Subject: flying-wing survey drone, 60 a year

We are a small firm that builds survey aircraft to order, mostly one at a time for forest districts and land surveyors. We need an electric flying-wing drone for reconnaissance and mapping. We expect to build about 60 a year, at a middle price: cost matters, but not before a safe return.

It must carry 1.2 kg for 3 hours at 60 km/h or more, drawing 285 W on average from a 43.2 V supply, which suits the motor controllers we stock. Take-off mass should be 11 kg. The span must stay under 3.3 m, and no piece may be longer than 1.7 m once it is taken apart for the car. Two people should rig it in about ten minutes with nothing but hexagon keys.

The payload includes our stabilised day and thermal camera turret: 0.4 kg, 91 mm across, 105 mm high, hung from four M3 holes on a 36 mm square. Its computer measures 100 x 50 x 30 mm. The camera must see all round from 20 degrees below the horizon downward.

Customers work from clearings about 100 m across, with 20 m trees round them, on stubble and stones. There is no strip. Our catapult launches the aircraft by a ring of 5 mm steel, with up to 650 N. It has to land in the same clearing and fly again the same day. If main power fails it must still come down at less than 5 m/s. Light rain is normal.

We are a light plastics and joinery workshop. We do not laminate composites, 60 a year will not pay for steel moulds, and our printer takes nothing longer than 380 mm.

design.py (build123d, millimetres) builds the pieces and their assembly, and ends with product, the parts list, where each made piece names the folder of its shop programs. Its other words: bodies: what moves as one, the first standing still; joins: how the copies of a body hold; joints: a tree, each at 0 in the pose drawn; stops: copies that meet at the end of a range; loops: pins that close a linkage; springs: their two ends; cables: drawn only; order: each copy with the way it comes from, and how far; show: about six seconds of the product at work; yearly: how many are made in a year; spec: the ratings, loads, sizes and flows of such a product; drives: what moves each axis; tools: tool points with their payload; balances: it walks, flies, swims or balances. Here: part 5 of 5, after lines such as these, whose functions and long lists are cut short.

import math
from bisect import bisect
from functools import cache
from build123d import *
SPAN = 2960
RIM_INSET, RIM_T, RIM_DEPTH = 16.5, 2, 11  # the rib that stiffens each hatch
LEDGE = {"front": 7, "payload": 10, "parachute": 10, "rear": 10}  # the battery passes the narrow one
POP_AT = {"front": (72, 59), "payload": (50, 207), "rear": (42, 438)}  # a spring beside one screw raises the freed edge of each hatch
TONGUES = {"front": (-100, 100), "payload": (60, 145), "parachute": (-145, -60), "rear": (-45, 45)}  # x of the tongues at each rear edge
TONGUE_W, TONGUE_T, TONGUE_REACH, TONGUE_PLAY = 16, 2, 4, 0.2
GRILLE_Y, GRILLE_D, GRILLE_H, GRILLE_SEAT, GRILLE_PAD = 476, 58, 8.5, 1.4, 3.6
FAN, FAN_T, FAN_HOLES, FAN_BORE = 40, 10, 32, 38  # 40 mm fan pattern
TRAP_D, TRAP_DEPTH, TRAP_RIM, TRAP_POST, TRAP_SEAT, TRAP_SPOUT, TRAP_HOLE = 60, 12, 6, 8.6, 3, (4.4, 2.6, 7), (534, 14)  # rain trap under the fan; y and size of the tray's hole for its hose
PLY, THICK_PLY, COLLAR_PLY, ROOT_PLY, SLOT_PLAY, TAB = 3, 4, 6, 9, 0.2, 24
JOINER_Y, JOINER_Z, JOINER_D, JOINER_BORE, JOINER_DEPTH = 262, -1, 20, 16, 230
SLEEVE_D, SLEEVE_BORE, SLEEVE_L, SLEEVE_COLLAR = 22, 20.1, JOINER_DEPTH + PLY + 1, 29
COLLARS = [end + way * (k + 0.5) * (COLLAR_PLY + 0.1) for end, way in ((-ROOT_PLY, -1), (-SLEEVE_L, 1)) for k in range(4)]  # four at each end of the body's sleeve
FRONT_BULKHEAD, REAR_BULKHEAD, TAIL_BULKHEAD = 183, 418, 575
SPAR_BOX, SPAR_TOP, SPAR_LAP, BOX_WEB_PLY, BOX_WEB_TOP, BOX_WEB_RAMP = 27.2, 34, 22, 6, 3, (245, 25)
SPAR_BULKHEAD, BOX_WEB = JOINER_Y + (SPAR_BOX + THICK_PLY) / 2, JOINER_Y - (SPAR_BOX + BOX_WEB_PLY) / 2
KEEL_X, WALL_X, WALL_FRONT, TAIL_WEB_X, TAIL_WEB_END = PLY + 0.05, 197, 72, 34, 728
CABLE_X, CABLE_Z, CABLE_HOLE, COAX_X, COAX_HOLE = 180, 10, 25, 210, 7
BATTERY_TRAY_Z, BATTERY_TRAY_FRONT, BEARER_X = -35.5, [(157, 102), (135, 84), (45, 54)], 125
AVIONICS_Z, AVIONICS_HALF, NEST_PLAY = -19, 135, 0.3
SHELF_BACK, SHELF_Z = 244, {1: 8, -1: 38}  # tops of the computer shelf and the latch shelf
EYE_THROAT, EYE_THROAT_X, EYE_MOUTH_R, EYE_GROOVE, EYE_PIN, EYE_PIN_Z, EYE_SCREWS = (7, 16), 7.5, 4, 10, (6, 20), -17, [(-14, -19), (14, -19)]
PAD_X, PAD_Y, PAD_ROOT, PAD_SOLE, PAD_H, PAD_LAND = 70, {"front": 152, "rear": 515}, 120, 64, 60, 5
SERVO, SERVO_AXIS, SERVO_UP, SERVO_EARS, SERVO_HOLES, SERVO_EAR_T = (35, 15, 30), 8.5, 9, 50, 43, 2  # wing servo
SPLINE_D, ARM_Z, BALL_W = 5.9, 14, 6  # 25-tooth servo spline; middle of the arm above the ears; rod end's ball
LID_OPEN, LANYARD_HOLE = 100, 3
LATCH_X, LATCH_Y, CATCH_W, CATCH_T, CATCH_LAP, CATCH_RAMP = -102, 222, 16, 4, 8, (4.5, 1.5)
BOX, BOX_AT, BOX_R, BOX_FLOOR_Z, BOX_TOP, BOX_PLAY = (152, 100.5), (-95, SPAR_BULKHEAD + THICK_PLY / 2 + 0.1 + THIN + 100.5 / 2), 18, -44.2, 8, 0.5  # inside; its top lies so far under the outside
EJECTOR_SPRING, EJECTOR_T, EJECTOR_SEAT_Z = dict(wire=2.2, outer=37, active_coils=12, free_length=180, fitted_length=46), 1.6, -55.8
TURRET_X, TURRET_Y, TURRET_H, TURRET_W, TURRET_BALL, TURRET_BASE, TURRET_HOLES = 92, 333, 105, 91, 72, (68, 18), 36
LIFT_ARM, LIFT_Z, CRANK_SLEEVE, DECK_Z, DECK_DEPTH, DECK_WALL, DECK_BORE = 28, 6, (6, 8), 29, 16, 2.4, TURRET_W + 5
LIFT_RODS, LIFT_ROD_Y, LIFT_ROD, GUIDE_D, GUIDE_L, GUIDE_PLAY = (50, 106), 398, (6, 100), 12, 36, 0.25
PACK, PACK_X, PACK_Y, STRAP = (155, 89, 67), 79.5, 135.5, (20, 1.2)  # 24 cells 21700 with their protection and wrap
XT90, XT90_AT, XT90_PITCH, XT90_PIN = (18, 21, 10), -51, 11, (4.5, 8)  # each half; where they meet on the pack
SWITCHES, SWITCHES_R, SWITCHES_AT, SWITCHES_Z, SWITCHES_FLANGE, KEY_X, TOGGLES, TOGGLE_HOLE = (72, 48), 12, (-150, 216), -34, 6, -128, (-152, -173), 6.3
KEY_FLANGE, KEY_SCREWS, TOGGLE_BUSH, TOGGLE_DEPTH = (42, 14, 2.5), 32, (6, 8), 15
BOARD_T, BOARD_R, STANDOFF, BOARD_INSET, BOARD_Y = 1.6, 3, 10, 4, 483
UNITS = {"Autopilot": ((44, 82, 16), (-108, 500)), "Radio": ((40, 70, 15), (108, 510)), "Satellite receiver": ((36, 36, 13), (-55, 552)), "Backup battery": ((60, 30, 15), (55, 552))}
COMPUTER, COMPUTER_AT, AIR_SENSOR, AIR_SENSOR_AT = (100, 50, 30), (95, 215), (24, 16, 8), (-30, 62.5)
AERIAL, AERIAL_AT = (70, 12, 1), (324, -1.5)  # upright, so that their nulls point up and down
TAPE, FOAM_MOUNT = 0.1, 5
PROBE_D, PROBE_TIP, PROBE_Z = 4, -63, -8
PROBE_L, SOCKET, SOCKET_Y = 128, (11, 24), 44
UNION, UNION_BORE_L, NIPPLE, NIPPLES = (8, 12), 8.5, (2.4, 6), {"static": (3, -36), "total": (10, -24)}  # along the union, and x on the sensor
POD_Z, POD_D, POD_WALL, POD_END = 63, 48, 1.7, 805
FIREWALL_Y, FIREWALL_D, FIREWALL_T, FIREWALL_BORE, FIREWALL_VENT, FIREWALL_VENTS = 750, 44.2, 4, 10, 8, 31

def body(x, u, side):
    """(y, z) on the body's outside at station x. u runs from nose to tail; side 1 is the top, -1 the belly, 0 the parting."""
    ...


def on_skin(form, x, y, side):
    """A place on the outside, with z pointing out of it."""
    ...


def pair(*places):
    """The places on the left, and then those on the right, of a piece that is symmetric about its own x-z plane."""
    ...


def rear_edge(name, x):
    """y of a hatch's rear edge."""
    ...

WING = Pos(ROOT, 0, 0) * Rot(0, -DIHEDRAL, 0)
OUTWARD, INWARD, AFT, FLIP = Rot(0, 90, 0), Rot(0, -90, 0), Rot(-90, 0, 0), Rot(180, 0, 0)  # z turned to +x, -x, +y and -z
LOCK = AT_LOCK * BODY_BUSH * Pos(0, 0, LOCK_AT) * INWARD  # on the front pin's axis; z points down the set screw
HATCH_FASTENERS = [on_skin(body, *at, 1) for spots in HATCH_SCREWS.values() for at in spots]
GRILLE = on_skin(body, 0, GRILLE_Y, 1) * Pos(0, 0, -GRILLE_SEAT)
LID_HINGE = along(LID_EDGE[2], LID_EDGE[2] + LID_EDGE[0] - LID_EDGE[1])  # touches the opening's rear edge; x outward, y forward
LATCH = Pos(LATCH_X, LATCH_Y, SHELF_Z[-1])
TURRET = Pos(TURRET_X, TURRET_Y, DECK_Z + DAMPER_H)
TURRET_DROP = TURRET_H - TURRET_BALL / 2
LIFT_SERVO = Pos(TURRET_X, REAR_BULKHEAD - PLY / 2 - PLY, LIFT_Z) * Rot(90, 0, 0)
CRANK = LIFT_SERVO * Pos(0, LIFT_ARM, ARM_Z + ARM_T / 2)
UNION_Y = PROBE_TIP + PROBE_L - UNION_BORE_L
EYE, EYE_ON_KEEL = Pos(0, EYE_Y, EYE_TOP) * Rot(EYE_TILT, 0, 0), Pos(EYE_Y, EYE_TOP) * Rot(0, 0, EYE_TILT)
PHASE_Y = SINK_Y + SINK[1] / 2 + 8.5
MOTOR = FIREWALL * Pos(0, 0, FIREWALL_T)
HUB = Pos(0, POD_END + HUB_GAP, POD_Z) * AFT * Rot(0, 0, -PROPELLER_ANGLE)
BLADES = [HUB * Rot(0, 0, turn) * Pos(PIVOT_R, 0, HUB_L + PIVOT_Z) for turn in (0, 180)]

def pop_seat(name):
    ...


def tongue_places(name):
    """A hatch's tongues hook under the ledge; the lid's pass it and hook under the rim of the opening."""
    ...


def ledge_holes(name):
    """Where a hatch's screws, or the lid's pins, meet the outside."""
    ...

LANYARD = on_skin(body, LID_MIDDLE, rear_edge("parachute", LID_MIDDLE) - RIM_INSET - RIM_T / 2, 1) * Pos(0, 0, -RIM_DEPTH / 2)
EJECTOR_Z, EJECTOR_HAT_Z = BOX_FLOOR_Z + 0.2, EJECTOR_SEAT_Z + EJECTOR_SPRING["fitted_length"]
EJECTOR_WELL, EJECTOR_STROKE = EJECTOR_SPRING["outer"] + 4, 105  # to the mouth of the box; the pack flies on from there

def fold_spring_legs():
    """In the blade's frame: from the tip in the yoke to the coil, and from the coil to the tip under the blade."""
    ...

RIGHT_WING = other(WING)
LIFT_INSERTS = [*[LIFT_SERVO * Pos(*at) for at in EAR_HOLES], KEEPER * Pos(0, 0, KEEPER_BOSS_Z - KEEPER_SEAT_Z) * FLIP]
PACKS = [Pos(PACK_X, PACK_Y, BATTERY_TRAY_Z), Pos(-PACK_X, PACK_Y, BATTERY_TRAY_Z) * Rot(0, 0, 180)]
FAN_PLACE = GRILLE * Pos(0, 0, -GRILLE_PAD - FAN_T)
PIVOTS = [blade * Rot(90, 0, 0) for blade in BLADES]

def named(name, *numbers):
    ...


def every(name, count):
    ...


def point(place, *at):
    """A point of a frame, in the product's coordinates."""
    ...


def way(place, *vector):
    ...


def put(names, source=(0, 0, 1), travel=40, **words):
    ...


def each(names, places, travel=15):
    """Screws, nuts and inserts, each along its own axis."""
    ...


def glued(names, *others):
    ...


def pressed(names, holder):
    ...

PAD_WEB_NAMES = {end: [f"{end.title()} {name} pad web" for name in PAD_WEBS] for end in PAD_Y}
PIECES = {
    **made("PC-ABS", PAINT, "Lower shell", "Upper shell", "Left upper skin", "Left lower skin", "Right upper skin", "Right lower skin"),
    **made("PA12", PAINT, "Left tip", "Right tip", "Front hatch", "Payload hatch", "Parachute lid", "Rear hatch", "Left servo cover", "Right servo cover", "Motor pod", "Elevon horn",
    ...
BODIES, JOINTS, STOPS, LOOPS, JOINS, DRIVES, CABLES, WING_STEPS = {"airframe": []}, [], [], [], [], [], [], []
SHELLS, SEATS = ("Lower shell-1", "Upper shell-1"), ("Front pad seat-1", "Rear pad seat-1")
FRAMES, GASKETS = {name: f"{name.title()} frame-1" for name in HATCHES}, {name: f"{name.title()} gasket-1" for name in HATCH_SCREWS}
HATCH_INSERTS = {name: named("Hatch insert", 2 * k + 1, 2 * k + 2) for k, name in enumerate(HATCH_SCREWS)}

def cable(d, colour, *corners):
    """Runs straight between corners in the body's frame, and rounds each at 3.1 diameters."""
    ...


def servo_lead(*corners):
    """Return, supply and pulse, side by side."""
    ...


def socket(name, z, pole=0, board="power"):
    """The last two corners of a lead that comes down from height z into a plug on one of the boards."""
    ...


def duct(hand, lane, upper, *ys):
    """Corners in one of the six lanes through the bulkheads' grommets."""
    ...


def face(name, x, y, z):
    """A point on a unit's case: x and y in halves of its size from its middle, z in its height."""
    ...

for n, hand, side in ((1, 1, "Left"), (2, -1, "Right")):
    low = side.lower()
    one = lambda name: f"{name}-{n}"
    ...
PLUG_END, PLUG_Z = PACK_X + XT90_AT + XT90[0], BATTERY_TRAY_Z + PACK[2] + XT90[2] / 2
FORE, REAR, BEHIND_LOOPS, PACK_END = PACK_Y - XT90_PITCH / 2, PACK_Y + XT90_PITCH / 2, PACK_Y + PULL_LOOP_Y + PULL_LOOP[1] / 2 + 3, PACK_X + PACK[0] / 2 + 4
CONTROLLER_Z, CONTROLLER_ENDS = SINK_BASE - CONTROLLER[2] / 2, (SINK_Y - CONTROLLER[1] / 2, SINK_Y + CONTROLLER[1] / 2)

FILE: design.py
KEY_POLES = [(KEY_X, SWITCHES_AT[1] + s * XT90_PITCH / 2) for s in (-1, 1)]


def off_the_pack(hand, y):
    """Over a pack's outer end and down beside it."""
    return [(hand * PACK_END, y, PLUG_Z), (hand * (PACK_END + 6), y + 4, CABLE_Z)]


def across(hand, pole, y, z):
    """From a pole of one pack, round its loop and over the other pack."""
    return [(hand * PLUG_END, pole, PLUG_Z), (hand * (PLUG_END + 15), pole, z), (hand * (PLUG_END + 15), y, z + 4), (0, y, z), (-hand * 125, y, z), (-hand * 140, REAR + 2, PLUG_Z + 1), *off_the_pack(-hand, REAR)]


# The packs are alike and their plugs keyed, and the right one is turned round: plus is the left pack's fore pole and the right pack's rear pole
cable(4, "red", (PLUG_END, FORE, PLUG_Z), *off_the_pack(1, FORE), *duct(1, 1, 1, 160, 452), (120, 452, 17), *socket("battery", 20, 1))
cable(4, "black", *across(-1, FORE, BEHIND_LOOPS + 5, PLUG_Z + 5), *duct(1, 0, 1, 170, 446), (110, 446, 12), *socket("battery", 10, -1))
# The packs are joined in series through the loop key, from the left one's minus to the right one's plus
cable(4, "yellow", *across(1, REAR, BEHIND_LOOPS, PLUG_Z), *duct(-1, -1, -1, 170, 201), (*KEY_POLES[0], -2), (*KEY_POLES[0], SWITCHES_Z + XT90[0] - KEY_FLANGE[2]))
cable(4, "yellow", (-PLUG_END, REAR, PLUG_Z), (-PACK_X, REAR, PLUG_Z), (-125, FORE, PLUG_Z), *off_the_pack(-1, FORE), *duct(-1, 0, -1, 160, 212), (*KEY_POLES[1], -2), (*KEY_POLES[1], SWITCHES_Z + XT90[0] - KEY_FLANGE[2]))
TOGGLE_LUGS = [(x, SWITCHES_AT[1], SWITCHES_Z + PLY + TOGGLE_DEPTH) for x in TOGGLES]
for colour, pole, lane, (x, y, z) in zip(("grey", "red"), (1, -1), (-1, 0), TOGGLE_LUGS):  # three cores to the arming switch, two to the backup switch
    cable(2.5, colour, (x, y, z), (x, y, -5), (x - 6, 230, -5), (x - 10, 238, 8), *duct(-1, lane, -1, 260, 434 + 4 * lane), (-100, 440, 13 - 3 * lane), *socket("switches", 13 - 3 * lane, pole, "signal"))
for colour, pole in (("red", 1), ("black", -1)):
    cable(4, colour, (6 - 3 * pole, CONTROLLER_ENDS[0], CONTROLLER_Z), (6 - 3 * pole, 562, 12), *socket("controller", 12, pole))
for colour, x, z in (("red", -1.85, 1.1), ("black", 1.85, 1.1), ("yellow", 0, -2.05)):
    level = POD_Z - FIREWALL_VENTS / 2 + z
    cable(3.6, colour, (2.5 * x, CONTROLLER_ENDS[1], CONTROLLER_Z - 2), (2.5 * x, PHASE_Y, CONTROLLER_Z - 2), (x, PHASE_Y, level), (x, FIREWALL_Y - 1, level))
cable(2, "white", (-9, CONTROLLER_ENDS[0], CONTROLLER_Z), (-9, 562, 10), *socket("throttle", 10, board="signal"))
cable(1.5, "grey", *socket("link", 8)[::-1], *socket("link", 8, board="signal"))
cable(1.5, "grey", face("Autopilot", 0.4, -0.4, 1), face("Autopilot", 0.4, -0.4, 1.6), *socket("autopilot", 11, board="signal"))
for colour, pole in (("red", 0.35), ("black", -0.35)):
    cable(1.5, colour, face("Backup battery", -1, pole / 2, 0.5), (-20, 548 + 4 * pole, -8), *socket("backup", 8, pole, "signal"))
cable(2, "black", face("Satellite receiver", -1, 0.2, 0.5), (-100, 556, -10), face("Autopilot", 0.4, 1, 0.4))
cable(2, "black", face("Radio", 0, 1, 0.5), (108, 564, -11), (85, 565, 1), (-120, 565, 1), face("Autopilot", -0.5, 1, 0.6))
cable(2, "red", face("Radio", -0.5, -1, 0.5), (98, 432, -11), (45, 432, -11), (25, 436, 6), *socket("radio", 6))
cable(2, "red", (FAN_PLACE * Pos(FAN / 2, 0, 4)).position, (42, GRILLE_Y, 44), (42, 514, 20), (17, 514, 17), *socket("fan", 17))  # with a loop, so that the hatch lifts off
SPOUT = [(FAN_PLACE * Pos(0, TRAP_D / 2 + y, TRAP_SPOUT[1] / 2 - TRAP_DEPTH)).position for y in (0, TRAP_HOLE[0] - GRILLE_Y - TRAP_D / 2)]
cable(6, "white", *SPOUT, (0, TRAP_HOLE[0], AVIONICS_Z - 15))  # the rain trap's silicone hose
servo_lead((LATCH * Pos(SERVO_AXIS - SERVO[0], 0, -16)).position, (-160, LATCH_Y, 22), *duct(-1, -1, 1, 245, 446), (-100, 456, 21), *socket("latch", 21, board="signal"))
servo_lead((LIFT_SERVO * Pos(SERVO_AXIS - SERVO[0], 0, -16)).position, (-35, REAR_BULKHEAD + 12, LIFT_Z), (-40, 450, 13), *socket("lift", 13, board="signal"))
COMPUTER_END = COMPUTER_AT[0] + COMPUTER[0] / 2
cable(3, "red", (COMPUTER_END, 222, 20), (CABLE_X - 8, 226, 17), *duct(1, -1, -1, 258, 433), (120, 439, 6), (20, 439, 12), *socket("payload", 12))
cable(3, "blue", (COMPUTER_END, 205, 20), (CABLE_X + 11, 205, 20), (CABLE_X + 11, SHELF_BACK + 2, 11), (CABLE_X + 6, SHELF_BACK + 14, 7), *duct(1, 0, -1, 268, 440), (118, 458, -11), face("Radio", 0.5, -1, 0.5))
# The turret's lead lies in a slack bow that follows the lift
CABLES.append({"d": 3, "finish": "black plastic", "through": [["camera carriage", point(TURRET), [0, 0, 1]], ["camera carriage", point(TURRET, 12, -8, 13), [1, -1, 0]], ["camera carriage", point(TURRET, 20, -30, 12), [0, -1, 0]],
                                                              ["airframe", point(Pos(40, SPAR_BULKHEAD, 46)), [0, -1, 0]], ["airframe", point(Pos(60, COMPUTER_AT[1] + 25, 25)), [0, -1, 0]]]})
for hand, last in ((1, [(150, 505, -6), face("Radio", 1, 0, 0.5)]), (-1, [(-140, 460, 18), (-70, 546, 18), (80, 546, 18), face("Radio", -0.4, 0.2, 2.3), face("Radio", -0.4, 0.2, 1)])):
    cable(1.8, "brown", (hand * (WALL_X + PLY / 2 + TAPE + AERIAL[2]), *AERIAL_AT), (hand * COAX_X, *AERIAL_AT), (hand * COAX_X, 400, 0), (hand * COAX_X, 440, 0), *last)
AIR_TOP = BATTERY_TRAY_Z + TAPE + AIR_SENSOR[2]
cable(2, "green", (AIR_SENSOR_AT[0] - AIR_SENSOR[0] / 2, AIR_SENSOR_AT[1], AIR_TOP - 4), (-60, AIR_SENSOR_AT[1], AIR_TOP - 2), (-168, 66, 0), *duct(-1, 1, 1, 120, 460), (-150, 488, -4), face("Autopilot", -1, -0.3, 0.6))
for y, x in NIPPLES.values():  # silicone hoses, 2 inside, for static and total pressure
    cable(3.5, "white", (-UNION[0] / 2, UNION_Y + y, PROBE_Z), (x, UNION_Y + y, PROBE_Z), (x, UNION_Y + y, AIR_TOP))
BRIDLE_WAY = [(EYE_THROAT_X + 2, EYE_PIN_Z + EYE_PIN[0] / 2), (EYE_THROAT_X + 2, -0.6), (-24, -4.2), (-26, -RIM_DEPTH - 1)]
cable(3, "yellow", *[(EYE * Pos(x, 0, z)).position for x, z in BRIDLE_WAY])  # the parachute's bridle, 8 kN aramid
CABLES.append({"d": 1.5, "finish": "yellow plastic", "through": [["parachute lid", point(LANYARD), [0, -1, 0]], ["ejector", point(LANYARD, 0, -5, 0), [0, -1, 0]]]})  # the lid's lanyard

BODIES |= {"propeller": ["Motor rotor-1", "Propeller hub-1", "Hub screw, thread lock-1", "Drive pin-1", "Propeller yoke-1", "Propeller nut-1",
                         *[copy for name in ("Blade screw", "Spring sleeve", "Fold spring", "Blade washer", "Blade nut") for copy in every(name, 2)]],
           "first blade": ["Propeller blade-1"], "second blade": ["Propeller blade-2"], "parachute latch": ["Servo output-3"], "parachute lid": ["Parachute lid-1", *every("Lid pin", 2)],
           "ejector": ["Ejector plate-1", "Parachute-1"], "lift crank": ["Lift servo output-1", "Crank sleeve-1", "Crank screw, thread lock-1"],
           "camera carriage": ["Lift carriage-1", *[copy for part in ("foot", "rubber", "head") for copy in every(f"Damper {part}", 4)], *every("Damper nut", 8), "Payload plate-1", "Camera turret base-1", *every("Turret screw, nylon patch", 4)],
           "camera yoke": ["Camera turret yoke-1"], "camera": ["Camera turret ball-1"]}
JOINTS += [{"name": "propeller", "type": "hinge", "on": "airframe", "moves": "propeller", "at": point(MOTOR), "axis": [0, 1, 0]},
           *[{"name": f"{name} fold", "type": "hinge", "on": "propeller", "moves": name, "at": point(blade), "axis": way(blade, 0, -1, 0), "range": [0, 90], "holds_by": "load"} for name, blade in zip(("first blade", "second blade"), BLADES)],
           {"name": "parachute latch", "type": "hinge", "on": "airframe", "moves": "parachute latch", "at": point(LATCH, 0, 0, ARM_Z), "axis": [0, 0, 1], "range": [0, 90]},
           # The lid has no hinge pin. The latch arm holds it shut; let go, the ejected pack tips it about its rear edge, its tongues come out, and it flies off on its lanyard
           {"name": "parachute lid", "type": "hinge", "on": "airframe", "moves": "parachute lid", "at": point(LID_HINGE), "axis": way(LID_HINGE, 1, 0, 0), "range": [0, LID_OPEN], "slack": True, "after": {"parachute latch": 90}, "holds_by": "load"},
           {"name": "ejector", "type": "slide", "on": "airframe", "moves": "ejector", "at": point(Pos(*BOX_AT, EJECTOR_Z)), "axis": [0, 0, 1], "range": [0, EJECTOR_STROKE], "comes_out": True,
            "after": {"parachute latch": 90, "parachute lid": LID_OPEN}, "holds_by": ["Parachute-1", "Parachute lid-1"]},
           {"name": "camera lift", "type": "hinge", "on": "airframe", "moves": "lift crank", "at": point(LIFT_SERVO, 0, 0, ARM_Z), "axis": [0, -1, 0], "range": [0, 180]},
           {"name": "camera slide", "type": "slide", "on": "airframe", "moves": "camera carriage", "at": point(Pos(LIFT_RODS[1], LIFT_ROD_Y, LIFT_ARM)), "axis": [0, 0, -1]},
           {"name": "camera pan", "type": "hinge", "on": "camera carriage", "moves": "camera yoke", "at": point(TURRET, 0, 0, -TURRET_BASE[1]), "axis": [0, 0, 1], "range": [-150, 150]},
           {"name": "camera tilt", "type": "hinge", "on": "camera yoke", "moves": "camera", "at": point(TURRET, 0, 0, -TURRET_DROP), "axis": [1, 0, 0], "range": [-90, 90]}]
LOOPS.append({"between": ["camera carriage", "lift crank"], "type": "slot", "along": [1, 0, 0], "at": point(CRANK, 0, 0, CRANK_SLEEVE[1] / 2), "axis": [0, -1, 0]})
DRIVES += [{"joint": "camera lift", "by": ["Servo case-4", "Lift servo output-1"], "rated": 0.6, "peak": 1.8, "speed": 400},
           {"joint": "propeller", "by": ["Motor stator-1", "Motor rotor-1"], "rated": 0.9, "peak": 1.6, "speed": 48000},
           {"joint": "parachute latch", "by": ["Servo case-3", "Servo output-3"], "rated": 0.6, "peak": 1.8, "speed": 400},
           {"joint": "camera pan", "by": ["Camera turret base-1", "Camera turret yoke-1"], "rated": 0.05, "peak": 0.12, "speed": 60},
           {"joint": "camera tilt", "by": ["Camera turret yoke-1", "Camera turret ball-1"], "rated": 0.05, "peak": 0.12, "speed": 60}]
JOINS += [*glued(SHELLS[0], SHELLS[1]), *glued([*[f"{name} bulkhead-1" for name in ("Front", "Spar", "Rear", "Tail")], "Box web-1"], *SHELLS), *glued("Nose bearer-1", SHELLS[0], "Battery tray-1", "Probe socket-1"),
          *glued("Battery tray-1", "Front bulkhead-1"), *glued("Parachute box-1", "Spar bulkhead-1"), *glued("Avionics tray-1", "Rear bulkhead-1", "Tail bulkhead-1", "Avionics nest-1"),
          *glued(named("Spar bar", 1, 2), "Spar bulkhead-1"), *glued(named("Spar bar", 3, 4), "Box web-1"), *glued(SEATS, SHELLS[0]), *pressed(named("Pad insert", 1, 2), SEATS[0]), *pressed(named("Pad insert", 3, 4), SEATS[1]),
          *glued([*FRAMES.values(), "Pod saddle-1"], SHELLS[1]), *[[GASKETS[name], FRAMES[name], "glue"] for name in GASKETS], *glued(["Well collar-1", "Switch panel-1"], SHELLS[0]), *pressed(every("Lift insert", 3), "Lift frame-1"),
          *glued("Bridle tape-1", SHELLS[1]), *pressed(["Bridle pin-1"], "Bridle eye-1"), *glued(every("Lid pin", 2), "Parachute lid-1"), *glued("Motor controller-1", "Heat sink-1"),
          *glued(["Autopilot mount-1", "Radio-1", "Satellite receiver-1", "Backup battery-1"], "Avionics tray-1"), *glued("Autopilot-1", "Autopilot mount-1"), *glued("Airspeed sensor-1", "Battery tray-1"),
          *glued("Onboard computer-1", "Bay shelf-1"), *glued("Parachute-1", "Ejector plate-1"), *[join for name, inserts in HATCH_INSERTS.items() for join in pressed(inserts, FRAMES[name])], *pressed(every("Pod insert", 5), "Pod saddle-1"),
          *pressed(every("Sink insert", 2), "Motor pod-1"), *pressed(["Probe insert-1"], "Probe socket-1"), *pressed(["Drive pin-1"], "Propeller hub-1"), *glued("Ejector spring-1", "Parachute box-1"),
          *[[spring, FRAMES[name], "glue"] for spring, name in zip(every("Pop spring", 3), POP_AT)], *pressed(["Loop key-1"], "Key socket-1"), *pressed(["Probe union-1"], "Pitot probe-1")]

ABOVE, BELOW, AHEAD, BEHIND = (0, 0, 1), (0, 0, -1), (0, -1, 0), (0, 1, 0)
ROOTS = [(n, way(place, hand, 0, 0), way(place, -hand, 0, 0)) for n, hand, place in ((1, 1, WING), (2, -1, RIGHT_WING))]


def hatch_step(name, copy):
    """Its front lifts out of the recess, and it slides forward off its tongues."""
    edges = [Vector(point(place)) for place in tongue_places(name)]
    x = sum(TONGUES[name]) / 2
    slide = Vector(way(on_skin(body, x, rear_edge(name, x) - LEDGE[name], 1) * Rot(-3, 0, 0), 0, -TONGUE_REACH - 1, 0))
    return {"put": [copy], "turn": {"at": list(edges[0]), "axis": list((edges[0] - edges[1]).normalized()), "angle": 5}, "path": [list(slide), [0, 0, 12], [0, 10, 0], [0, 0, 40]]}


def through_rear_hatch(name):
    x, y = UNITS[name][1]
    return {"put": [f"{name}-1"], "path": [[0, 0, 12], [-x, BOARD_Y - y, 0], [0, 0, 100]]}


def through_payload_hatch(*names):
    return {"put": list(names), "path": [[0, -60, 0], [0, 0, 100]]}


ORDER = [
    {"group": "probe socket", "steps": [{"put": ["Probe socket-1"]}, put("Probe insert-1", ABOVE, 8)]},
    {"group": "keel", "steps": [{"put": ["Keel-2"]}, put(["Launch hook-1", "Keel packer-1"], (1, 0, 0)), put("Keel-1", (1, 0, 0)), put(every("Keel bolt", 2), (-1, 0, 0), 20), put(every("Keel nut", 2), (1, 0, 0), 10),
                                put("Bridle eye-1", (1, 0, 0)), put(every("Eye screw, thread lock", 2), (-1, 0, 0), 35), put("Bridle pin-1", (1, 0, 0), 25)]},
    {"group": "spar bulkhead", "steps": [{"put": ["Spar bulkhead-1"]}, put(named("Spar bar", 1, 2), AHEAD, 10)]},
    {"group": "box web", "steps": [{"put": ["Box web-1"]}, put(named("Spar bar", 3, 4), AHEAD, 10)]},
    *[{"group": f"pad seat {n}", "steps": [{"put": [seat]}, put(named("Pad insert", 2 * n - 1, 2 * n), BELOW, 10)]} for n, seat in enumerate(SEATS, 1)],
    {"group": "avionics tray", "steps": [{"put": ["Avionics tray-1"]}, put(every("Standoff", 8), ABOVE, 10), put(every("Standoff screw, nylon patch", 8), BELOW, 10), put("Avionics nest-1")]},
    {"group": "carriage", "steps": [{"put": ["Lift carriage-1"]}, *[put([f"Damper {part}-{n}" for part in ("foot", "rubber", "head")], ABOVE, 15) for n in range(1, 5)], put(every("Damper nut", 4), BELOW, 10)]},
    {"group": "lift frame", "steps": [{"put": ["Lift frame-1"]}, *each(every("Lift insert", 3), LIFT_INSERTS, 8)]},
    {"group": "parachute box", "steps": [{"put": ["Parachute box-1"]}, put("Ejector spring-1", ABOVE, 130), put("Ejector plate-1", ABOVE, 120)]},
    {"group": "switch panel", "steps": [{"put": ["Switch panel-1"]}, put("Key socket-1", BELOW), put(every("Key socket screw", 2), BELOW), put(every("Key socket nut", 2), ABOVE, 10), put(["Arming switch-1", "Backup switch-1"], ABOVE, 25), put(every("Switch nut", 2), BELOW)]},
    {"group": "latch shelf", "steps": [{"put": ["Bay shelf-2"]}, put(["Servo case-3", "Servo output-3"], ABOVE, 30), put(every("Latch screw", 2), ABOVE, 12), put(every("Latch nut", 2), BELOW, 10)]},
    # The body's bushes and sockets go in with their rib, and their glue sets with the wing pushed on
    *[{"group": f"body root rib {n}", "steps": [{"put": [f"Body root rib-{n}"]}, put([f"Pin bush-{3 * n - 2}", f"Lock bush-{n}", f"Root socket-{n}"], inward, 25)]} for n, _, inward in ROOTS],
    *[{"group": f"body sleeve {n}", "steps": [{"put": [f"Body sleeve-{n}"]}, put(f"Sleeve stop-{2 * n - 1}", inward, 35)]} for n, _, inward in ROOTS],
    {"group": "frame", "steps": [
        {"put": ["Rear bulkhead-1"]}, put("@lift frame", AHEAD, 30), put(every("Lift frame screw", 4), AHEAD, 15), put(every("Lift frame nut", 4), BEHIND, 10),
        put("@avionics tray", BEHIND, 10), put("Tail bulkhead-1", BEHIND, 10), put(every("Tail web", 2), BEHIND, 10), put("@keel", ABOVE, 150), put(["@spar bulkhead", "@box web", "Front bulkhead-1"], BELOW, 150),
        put(every("Bay wall", 2), ABOVE, 100), {"put": ["Bay shelf-1", "@latch shelf"], "path": [[0, 5, 0], [0, 0, 80]]}, put("Battery tray-1", AHEAD, 10), put("Nose bearer-1", BELOW), put("@probe socket"),
        put([*every("Battery bearer", 2), *[copy for names in PAD_WEB_NAMES.values() for name in names for copy in every(name, 2)]], BELOW),
        put([*named("Grommet", 3, 4), *every("Spar grommet", 2)], BEHIND, 10), put(named("Grommet", 1, 2), AHEAD, 10), put("@parachute box", ABOVE, 140),
        *[put(f"Sleeve collar-{len(COLLARS) * k + n + 1}", way(place, 0, 0, 1), 80) for k, place in enumerate((WING, RIGHT_WING)) for n in range(len(COLLARS))],
        *[step for n, outward, _ in ROOTS for step in (put(f"Antenna-{n}", outward, 10), put(f"@body root rib {n}", outward, 30), put(f"@body sleeve {n}", outward, SLEEVE_L + 10))]]},
    {"group": "pod saddle", "steps": [{"put": ["Pod saddle-1"]}, put(every("Pod insert", 5), BELOW, 12)]},
    *[{"group": f"{name} frame", "steps": [{"put": [FRAMES[name]]}, *each([*inserts, f"Pop spring-{n}"], [*ledge_holes(name), pop_seat(name)])]} for n, (name, inserts) in enumerate(HATCH_INSERTS.items(), 1)],
    {"group": "lid", "steps": [{"put": ["Parachute lid-1"]}, *each(every("Lid pin", 2), ledge_holes("parachute"), 10)]},
    {"group": "upper shell", "steps": [
        {"put": [SHELLS[1]]}, put([*(f"@{name} frame" for name in HATCH_INSERTS), FRAMES["parachute"], "@pod saddle"], BELOW), put([*GASKETS.values(), "Left body film-1", "Right body film-1"])]},
    {"group": "motor", "steps": [{"put": ["Firewall-1"]}, put(["Motor stator-1", "Motor rotor-1"], BEHIND, 20), put(every("Motor screw, thread lock", 4), AHEAD, 12)]},
    {"group": "pod", "steps": [{"put": ["Motor pod-1"]}, put(every("Sink insert", 2), BELOW, 15), put("Heat sink-1", BELOW, 30), put(every("Sink screw, nylon patch", 2), BELOW, 15), put("Motor controller-1", BELOW, 20),
                               put("@motor", BEHIND, 70), put(every("Firewall screw, thread lock", 4), AHEAD, 30)]},
    {"group": "propeller", "steps": [{"put": ["Propeller yoke-1"]}, put(every("Propeller blade", 2), BEHIND, 20), *[step for name in ("Fold spring", "Spring sleeve", "Blade screw") for step in each(every(name, 2), PIVOTS, 30)],
                                     *[step for name in ("Blade washer", "Blade nut") for step in each(every(name, 2), [pivot * FLIP for pivot in PIVOTS], 8)]]},
    {"group": "hub", "steps": [{"put": ["Propeller hub-1"]}, put("Drive pin-1", BEHIND, 10)]},
    {"group": "turret", "steps": [{"put": [f"Camera turret {part}-1" for part in ("base", "yoke", "ball")]}, put("Payload plate-1"), put(every("Turret screw, nylon patch", 4), ABOVE, 12)]},
    {"group": "rear hatch", "steps": [{"put": ["Rear hatch-1"]}, put("Fan grille-1", way(GRILLE, 0, 0, 1), 10), put("Fan-1", way(GRILLE, 0, 0, -1), 10),
                                      put("Rain trap-1", way(GRILLE, 0, 0, -1), 10), put(every("Fan screw", 4), way(GRILLE, 0, 0, -1), 32)]},
    *WING_STEPS,
    {"put": [SHELLS[0]]}, put(["Left nose lap-1", "Right nose lap-1", "Well collar-1", "@switch panel"], ABOVE, 80), put("@frame", ABOVE, 160), put(["@pad seat 1", "@pad seat 2"], BELOW),
    *[put(every(name, 4), BELOW, PAD_H + 10) for name in ("Landing pad", "Pad washer", "Pad screw, nylon patch")],
    put(["Autopilot mount-1", "Radio-1"], ABOVE, 80), put("Autopilot-1", ABOVE, 80), put("@upper shell", ABOVE, 130), {"put": ["Airspeed sensor-1"], "path": [[0, 0, 2], [0, 40, 0], [0, 0, 110]]},
    *map(through_rear_hatch, ("Satellite receiver", "Backup battery")), {"put": ["Power board-1", "Connector board-1"], "path": [[0, 0, 5], [0, 3.5, 0], [0, 0, 100]]}, put(every("Board screw, nylon patch", 8), ABOVE, 100),
    put("Pitot probe-1", AHEAD, PROBE_L), put("Probe screw, nylon patch-1", ABOVE, 60), {"put": ["Probe union-1"], "path": [[0, UNION_BORE_L + 2, 0], [0, 0, 100]]},
    # The lift's servo and carriage go in by the payload hatch and its rods from under the belly, and so they come out again
    through_payload_hatch("Servo case-4", "Lift servo output-1"), through_payload_hatch(*every("Lift servo screw, nylon patch", 2)),
    {"put": ["@carriage"], "turn": {"at": point(Pos(TURRET_X, LIFT_ROD_Y - GUIDE_D / 2, SPAR_TOP)), "axis": [-1, 0, 0], "angle": 14}, "path": [[0, -15, 0], [0, -17, 8], [0, 0, 80]]},
    put(every("Lift rod", 2), BELOW, LIFT_ROD[1] + 20), put("Rod keeper-1", BELOW, 20), put("Keeper screw, nylon patch-1", BELOW, 15), *map(through_payload_hatch, ("Crank sleeve-1", "Crank screw, thread lock-1")),
    put("@pod", ABOVE, 40), put(every("Pod screw, nylon patch", 5), ABOVE, 30), put("@turret", ABOVE, 150), put(named("Damper nut", 5, 6, 7, 8), ABOVE, 40), {"put": ["Onboard computer-1"], "path": [[0, 26, 0], [0, 0, 80]]},
    *[step for (n, outward, _), side in zip(ROOTS, ("left", "right")) for step in (put(f"Joiner tube-{n}", outward, JOINER_DEPTH + 10), put(f"@{side} wing", outward, JOINER_DEPTH + 10))],
    *each(every("Lock screw, nylon patch", 2), pair(WING * LOCK), 25),
    {"put": every("Battery pack", 2), "path": [[0, 0, 1.5], [0, -18.5, 0], [0, 0, 120]]}, {"put": every("Battery strap", 2), "in_place": "tied"},
    *[{"put": [f"Battery plug-{n}"], "path": [way(place, XT90_PIN[1] + 1, 0, 0), [0, 0, 50]]} for n, place in enumerate(PACKS, 1)], put("Parachute-1", ABOVE, 130), put("Bridle tape-1"),
    {"put": ["@lid"], "turn": {"at": point(LID_HINGE), "axis": way(LID_HINGE, 1, 0, 0), "angle": 10}, "path": [way(LID_HINGE, 0, 5, 0), [0, 0, 60]], "aside": {"Servo output-3": [CATCH_W, 0, 0]}},
    hatch_step("front", "Front hatch-1"), hatch_step("payload", "Payload hatch-1"), hatch_step("rear", "@rear hatch"), *each(every("Hatch screw, nylon patch", 6), HATCH_FASTENERS),
    put("@hub", BEHIND, 20), put("Hub screw, thread lock-1", way(HUB, 0, 1, 0), 15), put("@propeller", BEHIND, 30), put("Propeller nut-1", BEHIND, 15), put("Loop key-1", BELOW, 30)]

product = {
    "name": "Flying-wing reconnaissance and survey drone",
    "yearly": 60,
    "pieces": PIECES,
    "bodies": BODIES,
    "joins": JOINS,
    "joints": JOINTS,
    "loops": LOOPS,
    "stops": STOPS + [{"joint": f"{name} blade fold", "at": at, "between": [f"Propeller blade-{n}", "Propeller yoke-1"]} for n, name in ((1, "first"), (2, "second")) for at in (0, 90)],
    "springs": [{"copy": "Ejector spring-1", "from": ["airframe", point(Pos(*BOX_AT, EJECTOR_SEAT_Z))], "to": ["ejector", point(Pos(*BOX_AT, EJECTOR_HAT_Z))]},
                *[{"copy": f"Fold spring-{n}", "from": ["propeller", point(blade, *fold_spring_legs()[0][0])], "to": [f"{name} blade", point(blade, *fold_spring_legs()[1][-1])]} for n, name, blade in zip((1, 2), ("first", "second"), BLADES)]],
    "drives": DRIVES,
    "tools": [{"on": "Payload plate-1", "at": point(TURRET), "payload_kg": 1.2}],
    "balances": True,
    # 43.2 V, 33 A peak: two packs in series through the loop key; 40 A fuse and shunt on the power board, 3.3 mm2 leads to the controller, three phases to the motor.
    # Full throttle on a fresh battery takes 25 A, and the controller's limit is set to 33. The three converters have a 5 A fuse of their own, ahead of the motor's.
    # 12 V, 3 A, power board: computer (which feeds the turret and its gimbal drivers and encoders), radio and fan, each on its own plug.
    # 7.4 V, 5 A, power board, over the link to the connector board: both elevon servos through the root plugs, and the latch and lift servos; each has its own driver and potentiometer.
    # 5.3 V, 1.5 A, power board: autopilot, which feeds the satellite receiver and airspeed sensor, reads volts and the motor's amperes, and sends the five pulse lines.
    # 6.6 V backup pack, through its switch in the belly and two diodes: the latch and lift servos, which work in turn, and a spare converter that holds 5.2 V for the autopilot, so that the parachute opens with the main battery dead.
    # While the 7.4 V rail is up it feeds those through diodes of its own, and the pack gives nothing: it floats at 6.8 V on a charging diode and 10 ohms. The autopilot reads its voltage, and warns of a flat pack or an open switch.
    # No two plugs on the connector board are alike, and none is like the 12 V plugs beside it: left elevon JST XH 4, right XH 3, latch XA 3, lift XA 4, backup pack XA 2, throttle PH 2, switches XH 5.
    # Stop: in the belly, the loop key takes all main power off and the arming switch breaks the throttle line; the ground station's stop button cuts the throttle, brakes the propeller, opens the latch and draws the turret in.
    "cables": CABLES,
    "order": ORDER,
    "show": [{"move": {"propeller": 720, "left elevon": 25, "right elevon": 25, "camera lift": 180}, "seconds": 1.2, "steady": True},
             {"move": {"propeller": 1440, "left elevon": 25, "right elevon": -25, "camera pan": 120, "camera tilt": 80}, "seconds": 1.2, "steady": True},
             {"move": {"propeller": 2160, "left elevon": -25, "right elevon": 25, "camera pan": -120, "camera tilt": -45}, "seconds": 1.2, "steady": True},
             {"move": {"propeller": 2490, "left elevon": 0, "right elevon": 0, "camera pan": 0, "camera tilt": 0}, "seconds": 0.8},
             {"move": {"first blade fold": 85, "second blade fold": 85, "camera lift": 0, "parachute latch": 90}, "seconds": 0.8},
             {"move": {"parachute lid": LID_OPEN, "ejector": 10}, "seconds": 0.5},
             {"move": {"ejector": EJECTOR_STROKE}, "seconds": 0.4},
             {"move": {"left tip": 25, "right tip": 25}, "seconds": 0.4}],
    "spec": {"size": [SPAN, None, None], "grams": 11000, "volts": 43.2, "watts": 285, "run_hours": 3,
             "loads": [{"on": "Launch hook-1", "newtons": 650, "way": [0, -1, 0]}, *[{"on": "Bridle eye-1", "newtons": 900, "way": list(pull)} for pull in (ABOVE, BEHIND)]]},
}
